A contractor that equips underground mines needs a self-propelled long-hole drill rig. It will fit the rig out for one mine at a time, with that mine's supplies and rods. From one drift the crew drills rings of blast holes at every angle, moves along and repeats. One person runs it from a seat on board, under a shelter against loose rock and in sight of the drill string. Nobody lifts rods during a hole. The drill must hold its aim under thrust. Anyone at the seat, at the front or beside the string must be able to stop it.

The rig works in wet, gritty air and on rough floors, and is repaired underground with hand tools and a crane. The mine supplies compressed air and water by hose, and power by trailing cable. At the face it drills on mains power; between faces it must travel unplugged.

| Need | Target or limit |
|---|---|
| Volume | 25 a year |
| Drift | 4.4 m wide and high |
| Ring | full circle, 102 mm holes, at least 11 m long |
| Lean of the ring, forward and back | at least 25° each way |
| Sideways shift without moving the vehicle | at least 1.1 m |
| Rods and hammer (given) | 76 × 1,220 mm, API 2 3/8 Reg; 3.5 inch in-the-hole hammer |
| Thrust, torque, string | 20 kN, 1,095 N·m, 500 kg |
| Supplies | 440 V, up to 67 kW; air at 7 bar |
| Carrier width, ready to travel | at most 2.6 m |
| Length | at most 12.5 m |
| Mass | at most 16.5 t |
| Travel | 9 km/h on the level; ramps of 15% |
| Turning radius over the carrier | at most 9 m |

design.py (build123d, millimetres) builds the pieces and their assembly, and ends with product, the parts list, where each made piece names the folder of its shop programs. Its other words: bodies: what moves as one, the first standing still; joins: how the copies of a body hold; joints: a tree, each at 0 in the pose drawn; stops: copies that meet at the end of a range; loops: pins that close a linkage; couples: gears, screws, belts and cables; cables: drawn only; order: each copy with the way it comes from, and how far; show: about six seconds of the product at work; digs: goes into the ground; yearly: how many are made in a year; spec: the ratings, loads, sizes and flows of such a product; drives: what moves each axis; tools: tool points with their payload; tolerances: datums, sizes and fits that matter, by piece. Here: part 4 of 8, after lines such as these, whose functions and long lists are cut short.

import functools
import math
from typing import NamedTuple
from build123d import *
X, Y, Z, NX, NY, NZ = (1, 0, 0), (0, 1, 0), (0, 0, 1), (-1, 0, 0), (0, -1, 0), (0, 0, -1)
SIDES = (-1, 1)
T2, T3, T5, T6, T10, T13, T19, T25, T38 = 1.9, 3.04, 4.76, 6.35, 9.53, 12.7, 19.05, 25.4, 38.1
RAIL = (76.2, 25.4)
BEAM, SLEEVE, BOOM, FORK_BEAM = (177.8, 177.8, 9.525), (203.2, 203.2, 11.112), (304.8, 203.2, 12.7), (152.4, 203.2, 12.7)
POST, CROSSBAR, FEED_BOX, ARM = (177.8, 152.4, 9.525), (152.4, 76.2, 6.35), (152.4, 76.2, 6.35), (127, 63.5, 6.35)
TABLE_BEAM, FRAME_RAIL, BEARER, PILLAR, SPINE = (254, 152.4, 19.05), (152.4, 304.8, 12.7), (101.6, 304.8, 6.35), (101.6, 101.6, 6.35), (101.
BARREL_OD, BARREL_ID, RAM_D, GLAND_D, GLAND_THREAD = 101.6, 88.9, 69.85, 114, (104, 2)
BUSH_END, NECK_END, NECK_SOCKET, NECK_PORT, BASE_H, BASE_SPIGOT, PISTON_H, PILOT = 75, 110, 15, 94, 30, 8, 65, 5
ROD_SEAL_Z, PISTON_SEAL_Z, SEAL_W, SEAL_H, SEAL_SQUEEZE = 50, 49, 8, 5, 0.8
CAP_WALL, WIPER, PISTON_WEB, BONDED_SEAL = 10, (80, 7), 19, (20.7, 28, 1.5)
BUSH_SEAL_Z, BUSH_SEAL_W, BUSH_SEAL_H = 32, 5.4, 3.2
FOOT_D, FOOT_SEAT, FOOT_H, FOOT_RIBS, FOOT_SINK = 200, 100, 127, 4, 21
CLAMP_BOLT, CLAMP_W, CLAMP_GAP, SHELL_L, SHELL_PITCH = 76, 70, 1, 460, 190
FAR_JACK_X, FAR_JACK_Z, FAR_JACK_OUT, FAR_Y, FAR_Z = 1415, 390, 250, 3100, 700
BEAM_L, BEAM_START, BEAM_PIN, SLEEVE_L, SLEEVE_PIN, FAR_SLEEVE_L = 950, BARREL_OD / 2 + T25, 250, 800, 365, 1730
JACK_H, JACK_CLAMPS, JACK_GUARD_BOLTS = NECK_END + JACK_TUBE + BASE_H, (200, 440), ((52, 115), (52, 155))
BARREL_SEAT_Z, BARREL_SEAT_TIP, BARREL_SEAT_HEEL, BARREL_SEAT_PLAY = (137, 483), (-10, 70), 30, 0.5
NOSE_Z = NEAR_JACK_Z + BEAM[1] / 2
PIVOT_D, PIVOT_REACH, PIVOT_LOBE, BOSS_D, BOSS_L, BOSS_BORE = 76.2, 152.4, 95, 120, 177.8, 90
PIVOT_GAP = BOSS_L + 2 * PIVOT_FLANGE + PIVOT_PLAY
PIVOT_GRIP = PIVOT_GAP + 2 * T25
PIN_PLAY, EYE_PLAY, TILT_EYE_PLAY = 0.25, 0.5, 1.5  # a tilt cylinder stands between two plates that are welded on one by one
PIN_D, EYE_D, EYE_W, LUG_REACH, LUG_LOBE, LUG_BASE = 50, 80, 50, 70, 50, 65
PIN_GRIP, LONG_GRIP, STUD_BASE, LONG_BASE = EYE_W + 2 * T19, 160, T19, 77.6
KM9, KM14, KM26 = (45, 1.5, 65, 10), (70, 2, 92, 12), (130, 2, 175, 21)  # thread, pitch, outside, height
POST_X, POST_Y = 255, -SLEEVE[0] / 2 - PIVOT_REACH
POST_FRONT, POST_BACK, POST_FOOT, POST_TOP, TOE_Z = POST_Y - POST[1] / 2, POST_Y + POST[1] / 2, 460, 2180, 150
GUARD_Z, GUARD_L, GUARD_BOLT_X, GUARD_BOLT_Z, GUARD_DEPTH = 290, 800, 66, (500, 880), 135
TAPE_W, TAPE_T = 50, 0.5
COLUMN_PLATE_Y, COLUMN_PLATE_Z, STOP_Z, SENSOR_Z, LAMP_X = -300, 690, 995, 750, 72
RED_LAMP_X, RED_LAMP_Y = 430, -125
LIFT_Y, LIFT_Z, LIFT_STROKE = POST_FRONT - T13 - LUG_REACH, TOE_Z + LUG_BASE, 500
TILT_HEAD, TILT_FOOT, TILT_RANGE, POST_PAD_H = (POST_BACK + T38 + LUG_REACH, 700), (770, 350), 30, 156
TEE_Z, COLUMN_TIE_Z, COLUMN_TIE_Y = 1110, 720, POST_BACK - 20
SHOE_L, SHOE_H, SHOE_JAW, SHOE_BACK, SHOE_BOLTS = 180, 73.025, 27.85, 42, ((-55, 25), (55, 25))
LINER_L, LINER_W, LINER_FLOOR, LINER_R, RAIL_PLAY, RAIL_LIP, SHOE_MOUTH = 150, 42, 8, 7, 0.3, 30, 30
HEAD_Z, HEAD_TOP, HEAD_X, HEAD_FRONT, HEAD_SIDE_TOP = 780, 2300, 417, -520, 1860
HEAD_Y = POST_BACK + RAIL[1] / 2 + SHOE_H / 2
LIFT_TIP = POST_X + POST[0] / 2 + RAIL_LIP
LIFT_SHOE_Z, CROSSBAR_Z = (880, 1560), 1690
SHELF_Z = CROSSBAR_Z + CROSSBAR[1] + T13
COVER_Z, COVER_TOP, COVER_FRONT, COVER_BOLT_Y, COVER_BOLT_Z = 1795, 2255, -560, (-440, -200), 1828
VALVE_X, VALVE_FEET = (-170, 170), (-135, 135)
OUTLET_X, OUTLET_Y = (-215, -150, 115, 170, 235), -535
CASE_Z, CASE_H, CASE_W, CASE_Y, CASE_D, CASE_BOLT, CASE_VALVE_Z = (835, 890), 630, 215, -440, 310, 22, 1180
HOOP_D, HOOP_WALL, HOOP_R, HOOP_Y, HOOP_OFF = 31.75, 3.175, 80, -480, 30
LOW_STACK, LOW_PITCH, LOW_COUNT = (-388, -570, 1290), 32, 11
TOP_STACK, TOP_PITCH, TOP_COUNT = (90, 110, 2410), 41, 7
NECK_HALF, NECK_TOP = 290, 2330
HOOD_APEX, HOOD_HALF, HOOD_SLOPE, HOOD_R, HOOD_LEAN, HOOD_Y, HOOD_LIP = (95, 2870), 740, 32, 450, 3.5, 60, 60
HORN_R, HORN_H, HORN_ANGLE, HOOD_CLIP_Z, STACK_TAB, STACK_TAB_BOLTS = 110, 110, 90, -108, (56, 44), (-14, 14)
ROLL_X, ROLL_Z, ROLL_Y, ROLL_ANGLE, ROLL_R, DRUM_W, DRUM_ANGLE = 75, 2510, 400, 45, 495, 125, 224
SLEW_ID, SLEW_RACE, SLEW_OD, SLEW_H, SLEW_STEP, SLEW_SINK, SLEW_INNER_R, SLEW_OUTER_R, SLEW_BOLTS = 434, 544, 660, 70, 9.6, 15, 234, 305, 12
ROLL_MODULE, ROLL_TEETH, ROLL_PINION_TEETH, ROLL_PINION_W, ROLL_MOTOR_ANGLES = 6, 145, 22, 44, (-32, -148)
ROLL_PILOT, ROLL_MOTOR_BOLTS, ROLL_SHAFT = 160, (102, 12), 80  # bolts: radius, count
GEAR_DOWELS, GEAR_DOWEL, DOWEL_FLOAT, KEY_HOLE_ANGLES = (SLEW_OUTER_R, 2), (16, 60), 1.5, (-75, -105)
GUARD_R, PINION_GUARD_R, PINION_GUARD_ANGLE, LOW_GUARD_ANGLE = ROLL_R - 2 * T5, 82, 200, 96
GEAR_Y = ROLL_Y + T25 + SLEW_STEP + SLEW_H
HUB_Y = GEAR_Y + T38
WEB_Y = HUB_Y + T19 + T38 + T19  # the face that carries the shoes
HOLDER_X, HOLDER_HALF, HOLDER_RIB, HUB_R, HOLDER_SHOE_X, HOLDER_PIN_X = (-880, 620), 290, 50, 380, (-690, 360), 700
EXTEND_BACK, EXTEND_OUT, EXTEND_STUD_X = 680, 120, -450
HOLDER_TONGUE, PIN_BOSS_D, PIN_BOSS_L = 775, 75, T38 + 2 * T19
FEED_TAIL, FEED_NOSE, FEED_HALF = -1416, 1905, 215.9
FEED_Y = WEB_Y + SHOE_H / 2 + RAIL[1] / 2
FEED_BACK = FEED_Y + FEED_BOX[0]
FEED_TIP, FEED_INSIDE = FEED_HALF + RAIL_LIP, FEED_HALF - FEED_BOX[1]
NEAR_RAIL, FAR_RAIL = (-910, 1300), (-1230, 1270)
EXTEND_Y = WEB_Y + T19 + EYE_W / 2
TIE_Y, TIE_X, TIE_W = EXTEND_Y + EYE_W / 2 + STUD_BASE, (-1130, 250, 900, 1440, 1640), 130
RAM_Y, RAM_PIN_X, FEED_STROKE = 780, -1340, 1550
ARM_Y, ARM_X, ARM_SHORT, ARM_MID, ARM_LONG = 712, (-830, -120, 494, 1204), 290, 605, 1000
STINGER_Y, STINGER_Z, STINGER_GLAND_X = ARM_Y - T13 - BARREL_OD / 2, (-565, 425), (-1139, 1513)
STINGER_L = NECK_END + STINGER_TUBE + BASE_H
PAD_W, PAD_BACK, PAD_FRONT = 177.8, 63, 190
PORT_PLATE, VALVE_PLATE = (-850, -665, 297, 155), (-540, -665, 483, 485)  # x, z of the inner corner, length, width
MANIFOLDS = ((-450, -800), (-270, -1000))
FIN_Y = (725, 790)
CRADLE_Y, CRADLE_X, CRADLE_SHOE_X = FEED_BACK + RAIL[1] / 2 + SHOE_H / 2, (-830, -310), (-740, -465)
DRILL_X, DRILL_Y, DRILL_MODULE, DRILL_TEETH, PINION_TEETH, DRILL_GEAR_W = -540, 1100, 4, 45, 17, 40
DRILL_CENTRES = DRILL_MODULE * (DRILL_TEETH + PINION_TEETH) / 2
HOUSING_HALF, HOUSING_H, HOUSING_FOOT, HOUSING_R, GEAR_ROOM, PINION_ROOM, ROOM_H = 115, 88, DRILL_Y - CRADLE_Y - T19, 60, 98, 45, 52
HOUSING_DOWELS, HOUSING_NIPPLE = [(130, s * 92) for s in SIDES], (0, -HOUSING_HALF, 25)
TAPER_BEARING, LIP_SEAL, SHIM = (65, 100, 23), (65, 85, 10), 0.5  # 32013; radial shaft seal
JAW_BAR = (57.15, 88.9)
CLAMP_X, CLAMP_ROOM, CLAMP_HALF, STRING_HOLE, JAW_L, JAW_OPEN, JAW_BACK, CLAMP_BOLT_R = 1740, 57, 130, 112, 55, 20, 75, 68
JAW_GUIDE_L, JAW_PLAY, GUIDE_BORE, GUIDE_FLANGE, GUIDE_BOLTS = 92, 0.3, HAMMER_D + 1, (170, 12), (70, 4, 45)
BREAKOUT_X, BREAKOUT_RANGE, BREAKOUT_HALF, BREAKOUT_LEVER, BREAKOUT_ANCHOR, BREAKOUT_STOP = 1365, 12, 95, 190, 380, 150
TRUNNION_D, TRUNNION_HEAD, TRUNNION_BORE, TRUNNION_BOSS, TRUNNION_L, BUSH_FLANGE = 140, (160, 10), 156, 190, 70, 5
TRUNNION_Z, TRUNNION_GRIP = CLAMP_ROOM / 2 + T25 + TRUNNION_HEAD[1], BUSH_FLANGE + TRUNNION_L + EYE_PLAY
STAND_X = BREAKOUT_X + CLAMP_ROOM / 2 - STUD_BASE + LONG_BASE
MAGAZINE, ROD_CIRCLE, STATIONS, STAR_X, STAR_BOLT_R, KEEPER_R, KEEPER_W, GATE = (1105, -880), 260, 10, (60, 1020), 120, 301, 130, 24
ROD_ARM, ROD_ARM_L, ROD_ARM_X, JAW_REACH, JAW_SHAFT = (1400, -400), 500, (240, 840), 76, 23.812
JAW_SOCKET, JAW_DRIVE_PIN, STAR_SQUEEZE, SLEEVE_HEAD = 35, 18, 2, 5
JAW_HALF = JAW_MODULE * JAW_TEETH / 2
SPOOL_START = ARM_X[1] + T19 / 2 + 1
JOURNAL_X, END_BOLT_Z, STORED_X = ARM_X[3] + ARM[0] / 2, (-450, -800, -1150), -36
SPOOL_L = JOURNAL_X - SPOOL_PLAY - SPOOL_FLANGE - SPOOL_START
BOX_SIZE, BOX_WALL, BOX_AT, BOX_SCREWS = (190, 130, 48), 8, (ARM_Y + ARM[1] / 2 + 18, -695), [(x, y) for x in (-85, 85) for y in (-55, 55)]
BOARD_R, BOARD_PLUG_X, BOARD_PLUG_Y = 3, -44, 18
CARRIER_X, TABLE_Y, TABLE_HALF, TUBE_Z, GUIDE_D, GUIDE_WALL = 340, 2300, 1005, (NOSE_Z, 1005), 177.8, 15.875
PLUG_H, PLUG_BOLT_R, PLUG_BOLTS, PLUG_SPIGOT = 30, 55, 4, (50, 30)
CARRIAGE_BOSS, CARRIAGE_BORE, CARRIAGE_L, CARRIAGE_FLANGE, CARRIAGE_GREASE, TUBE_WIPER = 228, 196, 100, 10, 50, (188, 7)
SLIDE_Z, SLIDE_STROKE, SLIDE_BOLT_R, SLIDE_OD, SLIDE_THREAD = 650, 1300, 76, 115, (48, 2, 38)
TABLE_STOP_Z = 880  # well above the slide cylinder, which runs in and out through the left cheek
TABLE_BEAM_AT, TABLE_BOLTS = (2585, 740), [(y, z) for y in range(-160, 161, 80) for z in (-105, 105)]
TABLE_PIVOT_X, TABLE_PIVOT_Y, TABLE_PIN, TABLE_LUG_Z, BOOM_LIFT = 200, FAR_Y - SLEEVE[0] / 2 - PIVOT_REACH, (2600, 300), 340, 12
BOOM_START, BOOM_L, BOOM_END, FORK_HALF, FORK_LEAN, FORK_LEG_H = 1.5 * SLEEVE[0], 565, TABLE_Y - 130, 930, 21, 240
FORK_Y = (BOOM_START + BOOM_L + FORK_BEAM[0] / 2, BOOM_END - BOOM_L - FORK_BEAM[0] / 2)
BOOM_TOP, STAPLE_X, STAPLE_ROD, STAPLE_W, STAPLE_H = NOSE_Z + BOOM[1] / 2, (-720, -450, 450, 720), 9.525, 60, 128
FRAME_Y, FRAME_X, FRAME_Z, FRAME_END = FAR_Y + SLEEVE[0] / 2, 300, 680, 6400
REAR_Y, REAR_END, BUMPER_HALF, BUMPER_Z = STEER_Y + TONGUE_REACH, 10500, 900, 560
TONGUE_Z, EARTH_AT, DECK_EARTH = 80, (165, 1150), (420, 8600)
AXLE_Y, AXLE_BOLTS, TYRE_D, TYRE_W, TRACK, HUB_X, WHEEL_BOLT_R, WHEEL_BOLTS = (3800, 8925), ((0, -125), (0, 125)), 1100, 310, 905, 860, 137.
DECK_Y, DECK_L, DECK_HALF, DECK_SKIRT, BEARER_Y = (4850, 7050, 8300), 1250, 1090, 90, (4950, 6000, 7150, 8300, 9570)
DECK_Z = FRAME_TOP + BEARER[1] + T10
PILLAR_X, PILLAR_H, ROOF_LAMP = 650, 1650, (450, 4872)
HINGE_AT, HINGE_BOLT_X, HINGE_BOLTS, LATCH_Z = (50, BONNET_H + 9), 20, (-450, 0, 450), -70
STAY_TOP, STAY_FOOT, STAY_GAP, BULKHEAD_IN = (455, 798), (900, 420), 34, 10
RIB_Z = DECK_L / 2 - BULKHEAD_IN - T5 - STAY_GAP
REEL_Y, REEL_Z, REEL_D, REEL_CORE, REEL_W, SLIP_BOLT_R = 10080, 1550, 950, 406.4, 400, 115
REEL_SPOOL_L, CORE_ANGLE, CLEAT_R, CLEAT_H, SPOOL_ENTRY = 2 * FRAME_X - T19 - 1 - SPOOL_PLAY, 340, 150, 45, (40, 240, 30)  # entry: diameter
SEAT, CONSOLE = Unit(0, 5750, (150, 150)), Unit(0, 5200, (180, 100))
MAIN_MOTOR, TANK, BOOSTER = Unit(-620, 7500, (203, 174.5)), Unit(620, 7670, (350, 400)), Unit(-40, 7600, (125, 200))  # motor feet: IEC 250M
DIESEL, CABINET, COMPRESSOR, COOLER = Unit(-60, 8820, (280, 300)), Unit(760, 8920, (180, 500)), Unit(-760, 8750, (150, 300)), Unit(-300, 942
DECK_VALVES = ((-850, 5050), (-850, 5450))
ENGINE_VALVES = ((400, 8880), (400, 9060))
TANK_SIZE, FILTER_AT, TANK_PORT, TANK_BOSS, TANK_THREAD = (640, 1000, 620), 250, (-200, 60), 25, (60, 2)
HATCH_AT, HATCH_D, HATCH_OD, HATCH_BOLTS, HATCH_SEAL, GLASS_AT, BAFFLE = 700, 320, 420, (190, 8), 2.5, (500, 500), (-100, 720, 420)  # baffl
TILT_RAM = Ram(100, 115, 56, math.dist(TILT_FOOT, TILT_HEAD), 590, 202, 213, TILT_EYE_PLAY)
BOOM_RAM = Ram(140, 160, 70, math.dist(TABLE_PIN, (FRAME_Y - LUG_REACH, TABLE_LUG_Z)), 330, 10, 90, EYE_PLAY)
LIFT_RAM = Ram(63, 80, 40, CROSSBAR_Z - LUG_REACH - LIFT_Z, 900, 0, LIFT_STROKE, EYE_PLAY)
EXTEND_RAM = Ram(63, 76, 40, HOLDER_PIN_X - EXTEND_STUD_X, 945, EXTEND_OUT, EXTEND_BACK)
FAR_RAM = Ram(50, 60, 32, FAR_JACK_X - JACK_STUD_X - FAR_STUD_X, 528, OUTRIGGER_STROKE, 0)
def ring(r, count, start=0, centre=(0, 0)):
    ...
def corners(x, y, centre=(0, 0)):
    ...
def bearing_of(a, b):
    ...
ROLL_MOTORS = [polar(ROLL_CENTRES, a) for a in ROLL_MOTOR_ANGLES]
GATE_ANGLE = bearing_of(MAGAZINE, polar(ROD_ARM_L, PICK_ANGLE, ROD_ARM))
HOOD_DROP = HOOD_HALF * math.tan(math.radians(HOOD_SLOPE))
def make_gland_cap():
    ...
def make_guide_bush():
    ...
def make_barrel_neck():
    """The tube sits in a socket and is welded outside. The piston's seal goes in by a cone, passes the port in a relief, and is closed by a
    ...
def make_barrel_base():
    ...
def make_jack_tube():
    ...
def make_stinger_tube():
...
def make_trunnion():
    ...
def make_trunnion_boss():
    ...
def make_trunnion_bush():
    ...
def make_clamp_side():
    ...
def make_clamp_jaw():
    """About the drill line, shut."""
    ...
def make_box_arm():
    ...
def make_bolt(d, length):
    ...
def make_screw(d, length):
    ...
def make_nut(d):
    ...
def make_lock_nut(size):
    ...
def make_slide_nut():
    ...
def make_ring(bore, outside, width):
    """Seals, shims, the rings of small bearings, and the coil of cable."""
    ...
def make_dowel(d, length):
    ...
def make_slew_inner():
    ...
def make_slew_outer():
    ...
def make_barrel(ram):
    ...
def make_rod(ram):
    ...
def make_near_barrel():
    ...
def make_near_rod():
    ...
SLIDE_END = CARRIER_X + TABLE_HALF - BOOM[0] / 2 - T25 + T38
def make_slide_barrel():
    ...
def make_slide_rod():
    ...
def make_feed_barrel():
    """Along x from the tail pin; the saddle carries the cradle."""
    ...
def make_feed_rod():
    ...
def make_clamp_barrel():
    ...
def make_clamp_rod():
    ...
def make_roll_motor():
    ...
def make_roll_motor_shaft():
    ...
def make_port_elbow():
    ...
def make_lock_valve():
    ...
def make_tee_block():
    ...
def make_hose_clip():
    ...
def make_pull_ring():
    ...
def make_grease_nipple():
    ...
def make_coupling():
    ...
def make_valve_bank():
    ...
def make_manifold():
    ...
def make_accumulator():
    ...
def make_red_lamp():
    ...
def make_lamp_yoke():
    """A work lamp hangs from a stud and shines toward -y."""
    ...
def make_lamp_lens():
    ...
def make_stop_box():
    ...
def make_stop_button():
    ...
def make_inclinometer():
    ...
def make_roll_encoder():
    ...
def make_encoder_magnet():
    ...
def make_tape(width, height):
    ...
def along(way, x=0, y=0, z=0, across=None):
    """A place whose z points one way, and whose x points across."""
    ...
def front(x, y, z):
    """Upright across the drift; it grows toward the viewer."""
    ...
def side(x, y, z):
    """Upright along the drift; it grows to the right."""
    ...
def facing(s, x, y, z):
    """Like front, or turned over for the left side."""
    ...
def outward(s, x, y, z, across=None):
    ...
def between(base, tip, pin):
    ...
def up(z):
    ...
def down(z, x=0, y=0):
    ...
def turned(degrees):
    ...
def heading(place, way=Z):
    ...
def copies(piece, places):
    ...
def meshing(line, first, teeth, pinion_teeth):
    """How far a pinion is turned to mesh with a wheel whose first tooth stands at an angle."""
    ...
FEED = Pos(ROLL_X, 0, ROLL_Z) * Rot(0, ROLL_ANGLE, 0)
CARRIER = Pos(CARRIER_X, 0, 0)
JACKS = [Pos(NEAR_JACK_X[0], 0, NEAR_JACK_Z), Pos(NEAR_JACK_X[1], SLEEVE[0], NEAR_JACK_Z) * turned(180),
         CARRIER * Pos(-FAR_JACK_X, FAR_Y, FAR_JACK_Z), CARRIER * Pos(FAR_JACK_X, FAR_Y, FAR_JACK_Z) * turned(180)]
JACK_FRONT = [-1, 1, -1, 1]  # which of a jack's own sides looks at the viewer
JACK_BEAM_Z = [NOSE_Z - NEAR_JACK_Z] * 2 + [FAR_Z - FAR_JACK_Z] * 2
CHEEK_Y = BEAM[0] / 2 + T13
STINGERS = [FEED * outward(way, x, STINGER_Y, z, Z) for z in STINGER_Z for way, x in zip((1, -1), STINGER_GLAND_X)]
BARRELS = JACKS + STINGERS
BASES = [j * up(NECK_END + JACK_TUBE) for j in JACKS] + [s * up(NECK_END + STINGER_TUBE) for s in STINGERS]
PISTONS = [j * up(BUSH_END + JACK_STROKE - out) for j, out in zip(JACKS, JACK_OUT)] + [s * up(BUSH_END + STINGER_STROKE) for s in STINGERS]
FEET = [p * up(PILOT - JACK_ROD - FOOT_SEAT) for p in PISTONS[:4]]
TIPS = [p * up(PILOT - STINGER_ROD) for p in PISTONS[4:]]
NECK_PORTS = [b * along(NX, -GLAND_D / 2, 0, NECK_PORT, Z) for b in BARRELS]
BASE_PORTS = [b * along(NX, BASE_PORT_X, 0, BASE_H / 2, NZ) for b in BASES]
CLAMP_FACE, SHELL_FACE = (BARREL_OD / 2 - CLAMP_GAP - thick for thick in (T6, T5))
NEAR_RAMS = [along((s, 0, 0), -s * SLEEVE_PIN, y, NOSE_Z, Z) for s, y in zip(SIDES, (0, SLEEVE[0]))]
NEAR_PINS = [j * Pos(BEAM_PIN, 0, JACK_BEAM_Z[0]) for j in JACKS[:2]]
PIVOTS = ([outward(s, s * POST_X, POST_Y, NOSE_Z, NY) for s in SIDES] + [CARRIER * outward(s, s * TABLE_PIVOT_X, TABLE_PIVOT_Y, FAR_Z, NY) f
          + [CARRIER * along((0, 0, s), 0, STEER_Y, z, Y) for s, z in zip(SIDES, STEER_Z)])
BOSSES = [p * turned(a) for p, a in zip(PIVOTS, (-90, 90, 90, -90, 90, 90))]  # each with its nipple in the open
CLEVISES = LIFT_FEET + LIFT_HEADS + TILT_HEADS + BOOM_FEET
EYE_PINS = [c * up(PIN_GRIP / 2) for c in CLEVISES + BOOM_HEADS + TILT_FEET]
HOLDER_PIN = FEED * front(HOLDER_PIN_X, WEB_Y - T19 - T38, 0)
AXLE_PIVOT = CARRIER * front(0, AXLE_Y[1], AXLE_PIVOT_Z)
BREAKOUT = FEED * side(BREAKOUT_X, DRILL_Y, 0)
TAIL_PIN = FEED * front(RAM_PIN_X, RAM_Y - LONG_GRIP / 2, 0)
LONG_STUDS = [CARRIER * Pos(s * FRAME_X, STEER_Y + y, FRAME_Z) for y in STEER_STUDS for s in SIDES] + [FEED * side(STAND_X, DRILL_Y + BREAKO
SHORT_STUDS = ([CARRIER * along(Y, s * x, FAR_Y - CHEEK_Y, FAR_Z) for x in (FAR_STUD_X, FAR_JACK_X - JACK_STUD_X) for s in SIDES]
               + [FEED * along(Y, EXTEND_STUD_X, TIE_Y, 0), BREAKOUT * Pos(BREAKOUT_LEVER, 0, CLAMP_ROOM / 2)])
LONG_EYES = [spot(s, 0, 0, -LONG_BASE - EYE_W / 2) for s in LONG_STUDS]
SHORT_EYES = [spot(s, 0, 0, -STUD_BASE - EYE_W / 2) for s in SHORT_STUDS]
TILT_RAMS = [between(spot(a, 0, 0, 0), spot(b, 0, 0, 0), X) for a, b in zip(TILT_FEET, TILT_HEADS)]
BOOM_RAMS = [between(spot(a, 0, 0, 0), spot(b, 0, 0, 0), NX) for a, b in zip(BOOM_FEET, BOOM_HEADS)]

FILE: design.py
STEER_RAMS = [between(a, b, (0, 0, s)) for a, b, s in zip(LONG_EYES, LONG_EYES[2:], SIDES)]
BREAKOUT_RAMS = [between(LONG_EYES[4], SHORT_EYES[5], heading(FEED, NX))]
LIFT_RAMS = [Pos(s * POST_X - EYE_PLAY / 2, LIFT_Y, LIFT_Z) for s in SIDES]
FAR_RAMS = [between(a, b, (0, s, 0)) for a, b, s in zip(SHORT_EYES, SHORT_EYES[2:], SIDES)]
EXTEND = FEED * along(NX, HOLDER_PIN_X, EXTEND_Y, 0)
SLIDE = side(BOOM[0] / 2 + T25, TABLE_Y, SLIDE_Z)
CARRIAGE_BOSSES = [outward(s, s * BOOM[0] / 2, TABLE_Y, z, NY) for s in SIDES for z in TUBE_Z]
CARRIAGE_BUSHES = [b * up(CARRIAGE_L) * turned(180) for b in CARRIAGE_BOSSES]
FORK_LEGS = [along((s * math.cos(math.radians(FORK_LEAN)), 0, math.sin(math.radians(FORK_LEAN))), ROLL_X + s * FORK_HALF, 0, NOSE_Z) for s in SIDES]

FEED_RAM = FEED * Pos(RAM_PIN_X, RAM_Y, 0)

LIFT_SHOES = [outward(-s, s * (LIFT_TIP + RAIL_PLAY), POST_BACK + RAIL[1] / 2, z, Z) for s in SIDES for z in LIFT_SHOE_Z]
HOLDER_SHOES = [FEED * along((0, 0, -s), x, FEED_Y - RAIL[1] / 2, s * (FEED_TIP + RAIL_PLAY)) for s in SIDES for x in HOLDER_SHOE_X]
CRADLE_SHOES = [FEED * along((0, 0, -s), x, FEED_BACK + RAIL[1] / 2, s * (FEED_TIP + RAIL_PLAY)) for s in SIDES for x in CRADLE_SHOE_X]
SHOES = LIFT_SHOES + HOLDER_SHOES + CRADLE_SHOES
SHOE_SCREWS = ([front(s * (LIFT_TIP + RAIL_PLAY + b), HEAD_Y - SHOE_H, z + a) for s in SIDES for z in LIFT_SHOE_Z for a, b in SHOE_BOLTS]
               + [FEED * along(way, x + a, y, s * (FEED_TIP + RAIL_PLAY + b)) for way, y, row in ((Y, WEB_Y + SHOE_H, HOLDER_SHOE_X), (NY, CRADLE_Y - SHOE_H, CRADLE_SHOE_X))
                  for s in SIDES for x in row for a, b in SHOE_BOLTS])

HEAD_OUT = HEAD_X + T10
VALVES = ([Pos(x, LIFT_Y, SHELF_Z) for x in VALVE_X] + [outward(s, s * HEAD_OUT, CASE_Y + CASE_D / 2, CASE_VALVE_Z, Z) for s in SIDES]
          + [CARRIER * Pos(*c, DECK_Z) * turned(90) for c in DECK_VALVES])
LOW_COUPLINGS = [side(LOW_STACK[0] + T10 / 2, LOW_STACK[1], LOW_STACK[2] + k * LOW_PITCH) for k in range(LOW_COUNT)]
TOP_COUPLINGS = [side(TOP_STACK[0] + T10 / 2, TOP_STACK[1], TOP_STACK[2] + k * TOP_PITCH) for k in range(TOP_COUNT)]
OUTLETS = [down(SHELF_Z - T13, x, OUTLET_Y) for x in OUTLET_X]
HOOD = front(HOOD_APEX[0], 0, HOOD_APEX[1]) * turned(-HOOD_LEAN)
HORN = HOOD * Pos(HOOD_HALF, -HOOD_DROP) * turned(-HOOD_SLOPE) * front(-HORN_R - T6, 0, -HOOD_Y - HORN_R - T6)
HOOD_CLIP = HOOD * Pos(0, HOOD_CLIP_Z, T6 - HOOD_Y)
STACK_TABS = [front(x, y - edge, z + (count - 1) * pitch + 40) for (x, y, z), edge, count, pitch in ((LOW_STACK, 30, LOW_COUNT, LOW_PITCH), (TOP_STACK, 35, TOP_COUNT, TOP_PITCH))]
TEE = front(0, COLUMN_TIE_Y - T13, TEE_Z)
STOPS = [front(0, COLUMN_PLATE_Y - T13, STOP_Z), FEED * side(STAND_X + T25, DRILL_Y + BREAKOUT_LEVER, BREAKOUT_STOP),
         *(CARRIER * outward(s, s * (TABLE_HALF + T38), TABLE_Y, TABLE_STOP_Z) for s in SIDES)]
ROLL = front(ROLL_X, ROLL_Y, ROLL_Z)
MOTORS = [ROLL * Pos(*m) for m in ROLL_MOTORS]
MOTOR_SHAFTS = [m * turned(meshing(a, -ROLL_ANGLE, ROLL_TEETH, ROLL_PINION_TEETH)) for m, a in zip(MOTORS, ROLL_MOTOR_ANGLES)]
LAMPS = [Pos(s * LAMP_X, COLUMN_PLATE_Y - T13 - 65, COLUMN_PLATE_Z) for s in SIDES] + [CARRIER * Pos(s * ROOF_LAMP[0], ROOF_LAMP[1], DECK_Z + PILLAR_H) for s in SIDES]

ARM_PLACES = {(s, x): FEED * along((0, 0, s), x, ARM_Y + ARM[1] / 2, s * FEED_HALF) for s in SIDES for x in ARM_X}
INWARD = dict(zip(ARM_X, (1, 1, -1, -1)))
CLAMP_SEATS = [(x, z) for z in STINGER_Z for x in ARM_X[1:3]] + [(x, STINGER_Z[1]) for x in ARM_X[::3]]
SHELL_SEATS = [(x, STINGER_Z[0]) for x in ARM_X[::3]]
CLAMPS = [j * up(z - CLAMP_W / 2) for j in JACKS for z in JACK_CLAMPS] + [FEED * outward(INWARD[x], x, STINGER_Y, z) * up(-CLAMP_W / 2) for x, z in CLAMP_SEATS]
SHELLS = [FEED * outward(INWARD[x], x, STINGER_Y, z) * up(-PAD_BACK) for x, z in SHELL_SEATS]
BOX = FEED * along(NX, ARM_X[0] - ARM[0] / 2, *BOX_AT, Z)
BOX_GLANDS = [BOX * along(NX, -BOX_SIZE[0] / 2, y, BOX_SIZE[2] / 2 + 4) for y in (-BOARD_PLUG_Y, BOARD_PLUG_Y)]
MANIFOLD_PLACES = [FEED * front(x, ARM_Y - T10, z) for x, z in MANIFOLDS]

DRILL = FEED * along(X, DRILL_X, DRILL_Y, 0, NY)
DRILL_MOTOR = DRILL * down(-T38, DRILL_CENTRES)
PINION_TURN = meshing(0, 0, DRILL_TEETH, PINION_TEETH)
BEARINGS = [DRILL * up(z) for z in (-TAPER_BEARING[2], ROOM_H)]
CLAMP_RAMS = [FEED * along((0, 0, s), x, DRILL_Y, s * (CLAMP_HALF + T25)) for x in (CLAMP_X, BREAKOUT_X) for s in SIDES]
CLAMP_JAWS = [FEED * along(X, x - JAW_L / 2, DRILL_Y, s * JAW_OPEN, (0, 0, s)) for x in (CLAMP_X, BREAKOUT_X) for s in SIDES]
JAW_GUIDES = [FEED * along(Y, x, DRILL_Y + y, 0, (-s, 0, 0)) for x in (CLAMP_X, BREAKOUT_X) for s in SIDES for y in (-JAW_BAR[1] / 2 - JAW_PLAY - T25, JAW_BAR[1] / 2 + JAW_PLAY)]
GUIDE = FEED * side(CLAMP_X + CLAMP_ROOM / 2 + T25, DRILL_Y, 0)
TRUNNION = BREAKOUT * down(TRUNNION_Z)
TRUNNION_SEAT = TRUNNION * up(-BUSH_FLANGE - EYE_PLAY / 2)

MAGAZINE_AXIS, ARM_AXIS = FEED * side(0, *MAGAZINE), FEED * side(0, *ROD_ARM)
STAR, GRIPPER = MAGAZINE_AXIS * turned(GATE_ANGLE + 180 / STATIONS), ARM_AXIS * turned(180)
REEL = CARRIER * side(0, REEL_Y, REEL_Z)
JAW_AXES = [GRIPPER * Pos(ROD_ARM_L - JAW_REACH, s * JAW_HALF) for s in SIDES]
JAW_DRIVE = JAW_AXES[0] * up(ROD_ARM_X[1] + T19)
SPOOLS = [STAR * up(SPOOL_START), GRIPPER * up(SPOOL_START), REEL * up(T19 / 2 + 1 - FRAME_X)]
SPOOL_ENDS = [s * up(SPOOL_L) for s in SPOOLS[:2]]
DRIVES = [axis * down(z - T19 / 2) for axis, z in ((MAGAZINE_AXIS, ARM_X[1]), (ARM_AXIS, ARM_X[1]), (REEL, -FRAME_X))]
DRIVE_SHAFTS = [s * down(-1 - T19) for s in SPOOLS]
JOURNALS = [axis * up(JOURNAL_X + T19) for axis in (MAGAZINE_AXIS, ARM_AXIS)]
SLIP_RING, CLEAT = REEL * up(FRAME_X + T19 / 2), REEL * Pos(CLEAT_R, 0, T6 - REEL_W / 2)

WHEELS = [CARRIER * outward(s, s * HUB_X, y, TYRE_D / 2) for y in AXLE_Y for s in SIDES]
HINGE_BACKS = [(-1, FRAME_END, (PIVOT_GRIP - T25) / 2), (1, REAR_Y + T25, TONGUE_Z - T25 / 2)]  # way, face, and how far its lugs lie from a pivot's middle
EARTHS = [CARRIER * along(way, EARTH_AT[0], y, EARTH_AT[1]) for way, y in ((Y, FRAME_END + T25), (NY, REAR_Y))] + [CARRIER * Pos(*DECK_EARTH, DECK_Z) * turned(90)]
STAR_SLEEVES = [STAR * Pos(*c) * end for end in (down(STAR_X[0] + STAR_SQUEEZE), up(STAR_X[1] + T19 - STAR_SQUEEZE)) for c in ring(STAR_BOLT_R, 3)]


def on_deck(unit):
    return CARRIER * Pos(unit.x, unit.y, DECK_Z)


TANK_SHELL = on_deck(TANK) * front(0, TANK_SIZE[1] / 2, T6)
FILTER = TANK_SHELL * along(Y, 0, TANK_SIZE[2] + T5, FILTER_AT)
SUCTION, DRAIN = TANK_SHELL * down(10, *TANK_PORT) * turned(180), TANK_SHELL * Pos(*TANK_PORT, TANK_SIZE[1] - 10)
HATCH, GLASS = TANK_SHELL * along(Y, 0, TANK_SIZE[2] + T5, HATCH_AT), TANK_SHELL * side(TANK_SIZE[0] / 2 + T5, *GLASS_AT)
BRAKE_VALVE, REEL_VALVE = (CARRIER * Pos(*c, DECK_Z) for c in ENGINE_VALVES)
CANOPY_Z = DECK_Z + PILLAR_H - PILLAR[1] / 2
UNIT_FEET = [on_deck(u) * Pos(*c) for u in (MAIN_MOTOR, BOOSTER, DIESEL, CABINET, COMPRESSOR, COOLER, CONSOLE, SEAT, TANK) for c in corners(*u.feet)]
BONNETS = [CARRIER * facing(s, 0, y + DECK_L / 2, DECK_Z) for y in DECK_Y[1:] for s in SIDES]
STAY_SIDES = (-1, 1, 1, -1)  # the end of each bonnet that lies over a bulkhead
HINGES, LATCHES = [b * Pos(*HINGE_AT) for b in BONNETS], [b * side(DECK_HALF, LATCH_Z, 0) for b in BONNETS]
STAYS = [b * Pos(*STAY_TOP, s * (RIB_Z + STAY_GAP / 2)) * turned(bearing_of(STAY_TOP, STAY_FOOT)) for b, s in zip(BONNETS, STAY_SIDES)]
STAY_TOPS = [b * along((0, 0, s), *STAY_TOP, s * RIB_Z) for b, s in zip(BONNETS, STAY_SIDES)]
STAY_FEET = [b * along((0, 0, -s), *STAY_FOOT, s * (RIB_Z + STAY_GAP)) for b, s in zip(BONNETS, STAY_SIDES)]

if __name__ == "__main__":
    assembly = Compound(children=[
        # jacks and stingers
        *copies(make_gland_cap(), JACKS),  # Gland cap
        *copies(make_gland_cap(), STINGERS),  # Stinger cap
        *copies(make_guide_bush(), BARRELS),  # Guide bush
        *copies(make_barrel_neck(), JACKS),  # Barrel neck
        *copies(make_barrel_neck(), STINGERS),  # Stinger neck
        *copies(make_barrel_base(), BASES[:4]),  # Barrel base
        *copies(make_barrel_base(), BASES[4:]),  # Stinger base
        *copies(make_jack_tube(), [j * up(NECK_END) for j in JACKS]),  # Jack tube
        *copies(make_stinger_tube(), [s * up(NECK_END) for s in STINGERS]),  # Stinger tube
        *copies(make_ring(RAM_D, RAM_D + 2 * (SEAL_H + SEAL_SQUEEZE), SEAL_W), [b * up(ROD_SEAL_Z) for b in BARRELS]),  # Rod seal
        *copies(make_ring(BARREL_ID - 2 * (BUSH_SEAL_H + SEAL_SQUEEZE), BARREL_ID, BUSH_SEAL_W), [b * up(BUSH_SEAL_Z) for b in BARRELS]),  # Bush seal
        *copies(make_ring(RAM_D, *WIPER), [b * up(CAP_WALL - WIPER[1]) for b in BARRELS]),  # Rod wiper
        *copies(make_port_elbow(), NECK_PORTS),  # Port elbow
        *copies(make_lock_valve(), BASE_PORTS),  # Lock valve
        *copies(make_piston(), PISTONS),  # Piston
        *copies(make_ring(BARREL_ID - 2 * (SEAL_H + SEAL_SQUEEZE), BARREL_ID, SEAL_W), [p * up(PISTON_SEAL_Z) for p in PISTONS]),  # Piston seal
        *copies(make_jack_rod(), [f * up(FOOT_SEAT) for f in FEET]),  # Jack rod
        *copies(make_stinger_rod(), TIPS),  # Stinger rod
        *copies(make_foot(), FEET),  # Foot
        *copies(make_foot_rib(), [f * turned(45 + 360 * k / FOOT_RIBS) * front(0, T10 / 2, 0) for f in FEET for k in range(FOOT_RIBS)]),  # Foot rib
        *copies(make_stinger_tip(), TIPS),  # Stinger tip
        *copies(make_ring(*BONDED_SEAL), [p * up(PILOT + PISTON_WEB) for p in PISTONS]),  # Piston washer
        *copies(make_screw(20, 50), [p * up(PILOT + PISTON_WEB + BONDED_SEAL[2]) for p in PISTONS] + [t * down(-19) for t in TIPS]),  # Rod end screw
        *copies(make_screw(20, 110), [f * down(FOOT_SINK) for f in FEET]),  # Foot screw
        *copies(make_barrel_clamp(), CLAMPS[:8]),  # Barrel clamp
        *copies(make_barrel_clamp(), CLAMPS[8:]),  # Stinger clamp
        *copies(make_stinger_shell(), SHELLS),  # Stinger shell
        *copies(make_screw(10, 16), [c * along(NX, CLAMP_FACE, s * CLAMP_BOLT, CLAMP_W / 2) for c in CLAMPS for s in SIDES]),  # Clamp screw
        *copies(make_screw(10, 16), [c * along(NX, SHELL_FACE, s * CLAMP_BOLT, SHELL_L / 2 + k * SHELL_PITCH) for c in SHELLS for s in SIDES for k in (-1, 0, 1)]),  # Clamp screw
        # outriggers
        *copies(make_outrigger_beam(), [j * side(BEAM_START, 0, z) for j, z in zip(JACKS, JACK_BEAM_Z)]),  # Outrigger beam
        *copies(make_jack_plate(), [j * side(BARREL_OD / 2, 0, 0) for j in JACKS]),  # Jack plate
        *copies(make_jack_cheek(), [j * front(0, y, 0) for j in JACKS for y in (T13 - CHEEK_Y, CHEEK_Y)]),  # Jack cheek
        *copies(make_barrel_seat(), [j * way for j in JACKS for z in BARREL_SEAT_Z for way in (down(z + T19), up(z))]),  # Barrel seat
        *copies(make_jack_cap(), [j * up(JACK_H) for j in JACKS]),  # Jack cap
        *copies(make_gland_guard(), [j * front(0, s * CHEEK_Y + (s > 0) * T6, 0) for j, s in zip(JACKS, JACK_FRONT)]),  # Gland guard
        *copies(make_bolt(8, 16), [j * along((0, s, 0), x, s * (CHEEK_Y + T6), z) for j, s in zip(JACKS, JACK_FRONT) for x, z in JACK_GUARD_BOLTS]),  # Gland guard bolt
        *copies(make_near_sleeve(), [outward(-s, s * SLEEVE_L / 2, y, NOSE_Z) for s, y in zip(SIDES, (0, SLEEVE[0]))]),  # Near sleeve
        CARRIER * side(-FAR_SLEEVE_L / 2, FAR_Y, FAR_Z) * make_far_sleeve(),  # Far sleeve-1
        *copies(make_near_barrel(), NEAR_RAMS),  # Near outrigger barrel
        *copies(make_near_rod(), [p * along(NX, across=Z) for p in NEAR_PINS]),  # Near outrigger rod
        *copies(make_bolt(24, 240), [r * side(SLEEVE[1] / 2, 0, 0) for r in NEAR_RAMS]),  # Sleeve bolt
        *copies(make_bolt(24, 210), [p * along((0, s, 0), 0, s * BEAM[0] / 2, 0) for p, s in zip(NEAR_PINS, JACK_FRONT)]),  # Beam bolt
        *copies(make_nut(24), [r * along(NX, -SLEEVE[1] / 2) for r in NEAR_RAMS] + [p * along((0, -s, 0), 0, -s * BEAM[0] / 2, 0) for p, s in zip(NEAR_PINS, JACK_FRONT)]),  # Outrigger nut
        *copies(make_barrel(FAR_RAM), FAR_RAMS),  # Far outrigger barrel
        *copies(make_rod(FAR_RAM), FAR_RAMS),  # Far outrigger rod
        # pivots, pins, studs and shoes
        *copies(make_pivot_lug(), [p * up(z) for p in PIVOTS for z in (-PIVOT_GRIP / 2, PIVOT_GAP / 2)]),  # Pivot lug
        *copies(make_pivot_boss(), BOSSES),  # Pivot boss
        *copies(make_grease_nipple(), [b * side(BOSS_D / 2, 0, 0) for b in BOSSES] + [DRILL * front(*HOUSING_NIPPLE)]),  # Grease nipple
        *copies(make_grease_nipple(), [b * side(CARRIAGE_BOSS / 2, 0, CARRIAGE_L - CARRIAGE_GREASE) for b in CARRIAGE_BOSSES] + [TRUNNION_SEAT * side(TRUNNION_BOSS / 2, 0, 6 - TRUNNION_L)]),  # Grease nipple
        *copies(make_pivot_bush(), [p * end for p in PIVOTS for end in (down(-BOSS_L / 2), up(BOSS_L / 2))]),  # Pivot bush
        *copies(make_pivot_pin(), [p * up(PIVOT_GRIP / 2) for p in PIVOTS + [AXLE_PIVOT]]),  # Pivot pin
        *copies(make_lock_nut(KM14), [p * down(-PIVOT_GRIP / 2) for p in PIVOTS + [AXLE_PIVOT]]),  # Pivot nut
        *copies(make_eye_lug(), [c * up(z) for c in CLEVISES for z in (-PIN_GRIP / 2, EYE_W / 2)]),  # Eye lug
        *copies(make_eye_pin(), EYE_PINS),  # Eye pin
        TAIL_PIN * make_tail_pin(),  # Tail pin-1
        HOLDER_PIN * make_holder_pin(),  # Holder pin-1
        HOLDER_PIN * up(10) * make_pull_ring(),  # Pull ring-1
        *copies(make_long_stud(), LONG_STUDS),  # Long stud
        *copies(make_short_stud(), SHORT_STUDS),  # Short stud
        *copies(make_lock_nut(KM9), [p * down(-PIN_GRIP) for p in EYE_PINS] + [TAIL_PIN * down(-LONG_GRIP), HOLDER_PIN * down(-PIN_BOSS_L - EYE_W)]),  # Pin nut
        *copies(make_lock_nut(KM9), [s * down(-LONG_BASE - EYE_W) for s in LONG_STUDS] + [s * down(-STUD_BASE - EYE_W) for s in SHORT_STUDS]),  # Stud nut
        *copies(make_shoe(), SHOES),  # Shoe
        *copies(make_liner(), SHOES),  # Liner
        *copies(make_screw(16, 90), SHOE_SCREWS),  # Shoe screw
        # boom and carriage
        *copies(make_boom(), [along(Y, 0, y, NOSE_Z) for y in (BOOM_START, BOOM_END - BOOM_L)]),  # Boom
        *copies(make_fork_beam(), [side(ROLL_X, y, NOSE_Z) for y in FORK_Y]),  # Fork beam
        *copies(make_fork_leg(), FORK_LEGS),  # Fork leg
        *copies(make_fork_tie(), [Pos(0, FORK_Y[1], z) for z in (BOOM_TOP, BOOM_TOP - BOOM[1] - T13)]),  # Fork tie
        *copies(make_hose_staple(), [along(X, ROLL_X + x, y, BOOM_TOP, Z) for y in FORK_Y for x in STAPLE_X]),  # Hose staple
        *copies(make_tilt_anchor(), [side(s * POST_X + x, BOOM_START + BOOM_L, NOSE_Z) for s in SIDES for x in (-PIN_GRIP / 2, EYE_W / 2)]),  # Tilt anchor
        *copies(make_nose_tie(), [up(BOOM_TOP), up(NOSE_Z - BOOM[1] / 2 - T13)]),  # Nose tie
        side(-150, 0, BOOM_TOP + T13) * make_nose_cover(),  # Nose cover-1
        *copies(make_bolt(10, 16), [Pos(s * 100, -30, BOOM_TOP + T13 + T6) for s in SIDES]),  # Nose cover bolt
        *copies(make_lamp_bracket(), [facing(s, s * RED_LAMP_X, RED_LAMP_Y - (s < 0) * T10, NOSE_Z) for s in SIDES]),  # Lamp bracket
        *copies(make_red_lamp(), [front(s * RED_LAMP_X, RED_LAMP_Y - T10, NOSE_Z) for s in SIDES]),  # Red lamp
        *copies(make_carriage_plate(), [side(x, TABLE_Y, 0) for x in (-BOOM[0] / 2 - T25, BOOM[0] / 2)]),  # Carriage plate
        front(0, BOOM_END, BOOM_TOP) * make_carriage_web(),  # Carriage web-1
        *copies(make_carriage_boss(), CARRIAGE_BOSSES),  # Carriage boss
        *copies(make_carriage_bush(), CARRIAGE_BUSHES),  # Carriage bush
        *copies(make_ring(GUIDE_D, *TUBE_WIPER), [b * up(z) for b in CARRIAGE_BUSHES for z in (-CARRIAGE_L, CARRIAGE_FLANGE - TUBE_WIPER[1])]),  # Tube wiper
        SLIDE * make_slide_barrel(),  # Slide barrel-1
        SLIDE * make_slide_rod(),  # Slide rod-1
        SLIDE * up(SLIDE_END) * make_slide_nut(),  # Slide nut-1
        *copies(make_screw(16, 40), [SLIDE * Pos(*c, 18) for c in ring(SLIDE_BOLT_R, 4, 45)]),  # Slide barrel screw
        *copies(make_barrel(TILT_RAM), TILT_RAMS),  # Tilt barrel
        *copies(make_rod(TILT_RAM), TILT_RAMS),  # Tilt rod
        # table
        *copies(make_guide_tube(), [CARRIER * side(PLUG_H - TABLE_HALF, TABLE_Y, z) for z in TUBE_Z]),  # Guide tube
        *copies(make_tube_plug(), [CARRIER * outward(-s, s * TABLE_HALF, TABLE_Y, z) for z in TUBE_Z for s in SIDES]),  # Tube plug
        CARRIER * side(-TABLE_HALF - T38, TABLE_Y, 0) * make_left_table_cheek(),  # Left table cheek-1
        CARRIER * side(TABLE_HALF, TABLE_Y, 0) * make_right_table_cheek(),  # Right table cheek-1
        CARRIER * side(T38 - TABLE_HALF, *TABLE_BEAM_AT) * make_table_beam(),  # Table beam-1
        *copies(make_table_flange(), [CARRIER * side(x, *TABLE_BEAM_AT) for x in (-TABLE_HALF, TABLE_HALF - T38)]),  # Table flange
        *copies(make_table_arm(), [CARRIER * side(s * TABLE_PIVOT_X + x, TABLE_PIVOT_Y, FAR_Z) for s in SIDES for x in (-PIN_GRIP / 2, EYE_W / 2)]),  # Table arm
        *copies(make_bolt(20, 60), [CARRIER * outward(s, s * (TABLE_HALF + T38), *c) for s in SIDES for z in TUBE_Z for c in ring(PLUG_BOLT_R, PLUG_BOLTS, 45, (TABLE_Y, z))]),  # Plug bolt

        *copies(make_bolt(24, 70), [CARRIER * outward(s, s * (TABLE_HALF + T38), TABLE_BEAM_AT[0] + y, TABLE_BEAM_AT[1] + z) for s in SIDES for y, z in TABLE_BOLTS]),  # Table bolt
        *copies(make_barrel(BOOM_RAM), BOOM_RAMS),  # Boom barrel
        *copies(make_rod(BOOM_RAM), BOOM_RAMS),  # Boom rod
        # column
        *copies(make_post(), [Pos(s * POST_X, POST_Y, POST_FOOT) for s in SIDES]),  # Post
        *copies(make_post_foot(), [side(s * POST_X + x, POST_Y, NOSE_Z) for s in SIDES for x in (-POST[0] / 2, POST[0] / 2 - T19)]),  # Post foot
        *copies(make_toe_plate(), [front(s * POST_X, POST_FRONT, TOE_Z) for s in SIDES]),  # Toe plate
        *copies(make_post_pad(), [front(s * POST_X, POST_BACK + T38, TILT_HEAD[1]) for s in SIDES]),  # Post pad
        *copies(make_lift_rail(), [Pos(s * (LIFT_TIP - RAIL[0] / 2), POST_BACK + RAIL[1] / 2, HEAD_Z) for s in SIDES]),  # Lift rail
        front(0, COLUMN_PLATE_Y, 0) * make_column_plate(),  # Column plate-1
        front(0, COLUMN_TIE_Y, 0) * make_column_tie(),  # Column tie-1
        TEE * make_tee_block(),  # Tee block-1
        Pos(0, COLUMN_PLATE_Y - T13, COLUMN_PLATE_Z) * make_lamp_shelf(),  # Lamp shelf-1
        *copies(make_cylinder_guard(), [Pos(s * POST_X, POST_FRONT, GUARD_Z) * half for s in SIDES for half in (up(0), along(NZ, z=GUARD_L, across=NX))]),  # Cylinder guard
        *copies(make_bolt(8, 12), [front(s * POST_X + k * GUARD_BOLT_X, POST_FRONT - T3, z) for s in SIDES for k in SIDES for z in GUARD_BOLT_Z]),  # Cylinder guard bolt
        *copies(make_tape(TAPE_W, GUARD_L - 20), [front(s * POST_X, POST_FRONT - GUARD_DEPTH - T3, GUARD_Z + 10) for s in SIDES]),  # Guard reflector
        *copies(make_lamp_yoke(), LAMPS),  # Work lamp
        *copies(make_lamp_lens(), LAMPS),  # Work lamp lens
        *copies(make_nut(12), [lamp * up(t) for lamp, t in zip(LAMPS, (T13, T13, T10, T10))]),  # Lamp nut
        *copies(make_stop_box(), STOPS),  # Stop box
        *copies(make_stop_button(), STOPS),  # Stop button
        front(0, COLUMN_PLATE_Y - T13, SENSOR_Z) * make_inclinometer(),  # Inclinometer-1
        *copies(make_barrel(LIFT_RAM), LIFT_RAMS),  # Lift barrel
        *copies(make_rod(LIFT_RAM), LIFT_RAMS),  # Lift rod
        *copies(make_ring(PIN_D, 62, EYE_PLAY), [r * side((EYE_W - EYE_PLAY) / 2, 0, z) for z in (0, LIFT_RAM.length) for r in LIFT_RAMS]),  # Eye shim
        # head
        front(0, HEAD_Y + T25, 0) * make_head_plate(),  # Head plate-1
        Pos() * make_left_head_side(),  # Left head side-1
        Pos() * make_right_head_side(),  # Right head side-1
        side(-HEAD_X, LIFT_Y, CROSSBAR_Z + CROSSBAR[1] / 2) * make_crossbar(),  # Crossbar-1
        up(SHELF_Z - T13) * make_valve_shelf(),  # Valve shelf-1
        *copies(make_valve_bank(), VALVES),  # Valve bank
        *copies(make_screw(8, 20), [v * Pos(x, 0, 12) for v in VALVES for x in VALVE_FEET]),  # Valve screw
        front(0, HEAD_Y - 15, 0) * make_cover_wrap(),  # Cover wrap-1
        front(0, COVER_FRONT, 0) * make_cover_front(),  # Cover front-1
        *copies(make_tape(760, TAPE_W), [front(0, COVER_FRONT - T3, z) for z in (COVER_Z + 5, COVER_TOP - 105)]),  # Cover reflector
        *copies(make_case_wrap(), [facing(s, s * HEAD_OUT, CASE_Y + (s > 0) * CASE_D, z) for s, z in zip(SIDES, CASE_Z)]),  # Case wrap
        *copies(make_case_end(), [facing(s, s * HEAD_OUT, y - (s < 0) * T3, z) for s, z in zip(SIDES, CASE_Z) for y in (CASE_Y, CASE_Y + CASE_D + T3)]),  # Case end
        *copies(make_bolt(8, 12), [outward(s, s * (HEAD_OUT + T3), y, COVER_BOLT_Z) for s in SIDES for y in COVER_BOLT_Y]),  # Cover bolt
        *copies(make_bolt(8, 12), [outward(s, s * (HEAD_OUT + T3), *c) for s, z in zip(SIDES, CASE_Z) for c in case_bolts(z)]),  # Cover bolt
        *copies(make_guard_hoop(), [facing(s, s * HEAD_OUT, HOOP_Y, z + CASE_H / 2) for s, z in zip(SIDES, CASE_Z)]),  # Guard hoop
        LOW_COUPLINGS[0] * up(-T10) * make_low_stack_plate(),  # Low stack plate-1
        TOP_COUPLINGS[0] * up(-T10) * make_top_stack_plate(),  # Top stack plate-1
        *copies(make_stack_tab(), STACK_TABS),  # Stack tab
        *copies(make_bolt(8, 12), [t * Pos(x, 0, T10) for t in STACK_TABS for x in STACK_TAB_BOLTS]),  # Stack tab bolt
        *copies(make_coupling(), LOW_COUPLINGS + TOP_COUPLINGS + OUTLETS),  # Hose coupling
        *copies(make_neck_cheek(), [side(ROLL_X + x, 0, 0) for x in (-NECK_HALF, NECK_HALF - T19)]),  # Neck cheek
        Pos(ROLL_X, 0, NECK_TOP - T13) * make_neck_deck(),  # Neck deck-1
        ROLL * up(-T25) * make_roll_plate(),  # Roll plate-1
        ROLL * up(-T25 - DRUM_W) * turned(90 - DRUM_ANGLE / 2) * make_gear_guard(),  # Gear guard-1
        ROLL * up(-T25 - DRUM_W) * turned(270 - LOW_GUARD_ANGLE / 2) * make_lower_gear_guard(),  # Lower gear guard-1
        *copies(make_pinion_guard(), [m * up(-T25 - DRUM_W) * turned(a - PINION_GUARD_ANGLE / 2) for m, a in zip(MOTORS, ROLL_MOTOR_ANGLES)]),  # Pinion guard
        *copies(make_pinion_cap(), [m * up(-T25 - DRUM_W - T3) * turned(a) for m, a in zip(MOTORS, ROLL_MOTOR_ANGLES)]),  # Pinion cap
        HOOD * up(-ROLL_Y) * make_hood(),  # Hood-1
        HOOD * up(-HOOD_Y) * make_hood_lip(),  # Hood lip-1
        HORN * make_hood_horn(),  # Hood horn-1
        HOOD_CLIP * make_hose_clip(),  # Hose clip-1
        # feed roll and holder
        ROLL * down(-T25) * make_slew_inner(),  # Slew inner ring-1
        FEED * along(Y, 0, ROLL_Y + T25, 0) * make_slew_outer(),  # Slew outer ring-1
        *copies(make_screw(20, 60), [ROLL * Pos(*c) for c in ring(SLEW_INNER_R, SLEW_BOLTS, 15)]),  # Slew inner screw
        *copies(make_screw(16, 110), [FEED * front(x, GEAR_Y - SLEW_H + SLEW_SINK, z) for x, z in ring(SLEW_OUTER_R, SLEW_BOLTS, 15)]),  # Slew outer screw
        FEED * front(0, HUB_Y, 0) * make_ring_gear(),  # Ring gear-1
        *copies(make_dowel(*GEAR_DOWEL), [FEED * front(x, HUB_Y, z) for x, z in ring(*GEAR_DOWELS)]),  # Gear dowel
        *copies(make_roll_motor(), MOTORS),  # Roll motor
        *copies(make_roll_motor_shaft(), MOTOR_SHAFTS),  # Roll motor shaft
        *copies(make_screw(16, 40), [m * Pos(*c, 18) for m in MOTORS for c in ring(*ROLL_MOTOR_BOLTS)]),  # Roll motor screw
        ROLL * make_roll_encoder(),  # Roll encoder-1
        FEED * front(0, HUB_Y, 0) * make_encoder_magnet(),  # Encoder magnet-1
        FEED * front(0, HUB_Y + T19, 0) * make_holder_hub(),  # Holder hub-1
        FEED * front(0, HUB_Y + T19, 0) * make_gear_shield(),  # Gear shield-1
        FEED * front(0, WEB_Y - T19, 0) * make_holder_truss(),  # Holder truss-1
        FEED * front(0, WEB_Y, 0) * make_holder_web(),  # Holder web-1
        HOLDER_PIN * down(0) * make_pin_boss(),  # Pin boss-1
        EXTEND * make_barrel(EXTEND_RAM),  # Extension barrel-1
        EXTEND * make_rod(EXTEND_RAM),  # Extension rod-1
        # feed
        *copies(make_feed_boom(), [FEED * side(FEED_TAIL, FEED_Y + FEED_BOX[0] / 2, s * (FEED_HALF - FEED_BOX[1] / 2)) for s in SIDES]),  # Feed boom
        *copies(make_near_rail(), [FEED * along(X, NEAR_RAIL[0], FEED_Y - RAIL[1] / 2, s * (FEED_TIP - RAIL[0] / 2), Z) for s in SIDES]),  # Near rail
        *copies(make_far_rail(), [FEED * along(X, FAR_RAIL[0], FEED_BACK + RAIL[1] / 2, s * (FEED_TIP - RAIL[0] / 2), Z) for s in SIDES]),  # Far rail
        FEED * side(FEED_TAIL - T19, 0, 0) * make_tail_plate(),  # Tail plate-1
        *copies(make_tail_lug(), [FEED * front(FEED_TAIL, RAM_Y + y, 0) for y in (T19 - LONG_GRIP / 2, LONG_GRIP / 2)]),  # Tail lug
        *copies(make_feed_tie(), [FEED * front(x, TIE_Y + T13, 0) for x in TIE_X]),  # Feed tie
        FEED * front(EXTEND_STUD_X, TIE_Y + T19, 0) * make_stud_tie(),  # Stud tie-1
        FEED * side(FEED_NOSE, 0, 0) * make_nose_plate(),  # Nose plate-1
        FEED_RAM * make_feed_barrel(),  # Feed barrel-1
        FEED_RAM * make_feed_rod(),  # Feed rod-1
        *copies(make_short_arm(), [ARM_PLACES[1, x] for x in ARM_X]),  # Short arm
        ARM_PLACES[-1, ARM_X[0]] * make_box_arm(),  # Box arm-1
        ARM_PLACES[-1, ARM_X[2]] * make_middle_arm(),  # Middle arm-1
        *copies(make_long_arm(), [ARM_PLACES[-1, x] for x in ARM_X[1::2]]),  # Long arm
        *copies(make_clamp_pad(), [FEED * along(NY, x, ARM_Y, z, (INWARD[x], 0, 0)) for x, z in CLAMP_SEATS]),  # Clamp pad
        *copies(make_shell_pad(), [FEED * along(NY, x, ARM_Y, z, (INWARD[x], 0, 0)) for x, z in SHELL_SEATS]),  # Shell pad
        *copies(make_thrust_block(), [FEED * outward(way, x, STINGER_Y, z) * up(STINGER_L) for z in STINGER_Z for way, x in zip((1, -1), STINGER_GLAND_X)]),  # Thrust block
        *copies(make_stinger_strut(), [s * up(STINGER_L + T25) for s in STINGERS[::2]]),  # Stinger strut
        FEED * front(PORT_PLATE[0], ARM_Y, PORT_PLATE[1]) * make_port_plate(),  # Port plate-1
        FEED * front(VALVE_PLATE[0], ARM_Y, VALVE_PLATE[1]) * make_valve_plate(),  # Valve plate-1
        FEED * side(VALVE_PLATE[0], ARM_Y, VALVE_PLATE[1]) * make_valve_rib(),  # Valve rib-1
        FEED * along(NX, VALVE_PLATE[0], ARM_Y + 85, VALVE_PLATE[1] - 255) * make_accumulator(),  # Accumulator-1
        *copies(make_manifold(), MANIFOLD_PLACES),  # Manifold
        *copies(make_screw(8, 50), [m * Pos(0, s * 30, 42) for m in MANIFOLD_PLACES for s in SIDES]),  # Manifold screw
        FEED * Pos(ARM_X[3], 0, FEED_HALF + ARM_SHORT) * make_fin_base(),  # Fin base-1
        FEED * front(ARM_X[3], FIN_Y[0] + T10, FEED_HALF + ARM_SHORT + T10) * make_front_fin(),  # Front fin-1
        FEED * front(ARM_X[3], FIN_Y[1] + T10, FEED_HALF + ARM_SHORT + T10) * make_rear_fin(),  # Rear fin-1
        *copies(make_clamp_wall(), [FEED * side(CLAMP_X + x, 0, 0) for x in (-CLAMP_ROOM / 2 - T25, CLAMP_ROOM / 2)]),  # Clamp wall
        *copies(make_clamp_side(), [c * up(-T25) for c in CLAMP_RAMS]),  # Clamp side
        *copies(make_jaw_guide(), JAW_GUIDES),  # Jaw guide
        *copies(make_clamp_barrel(), CLAMP_RAMS),  # Clamp barrel
        *copies(make_clamp_rod(), CLAMP_RAMS),  # Clamp rod
        *copies(make_screw(16, 40), [r * Pos(*c, 18) for r in CLAMP_RAMS for c in ring(CLAMP_BOLT_R, 4, 45)]),  # Clamp barrel screw
        *copies(make_clamp_jaw(), CLAMP_JAWS),  # Clamp jaw
        *copies(make_screw(12, 40), [j * along(NX, 55, 0, JAW_L / 2) for j in CLAMP_JAWS]),  # Clamp jaw screw
        GUIDE * make_guide_sleeve(),  # Guide sleeve-1
        *copies(make_screw(12, 30), [GUIDE * Pos(*c, GUIDE_FLANGE[1]) for c in ring(*GUIDE_BOLTS)]),  # Guide screw
        # breakout
        FEED * side(STAND_X, 0, 0) * make_breakout_stand(),  # Breakout stand-1
        TRUNNION_SEAT * make_trunnion_boss(),  # Trunnion boss-1
        TRUNNION_SEAT * make_trunnion_bush(),  # Trunnion bush-1
        TRUNNION * make_trunnion(),  # Trunnion-1
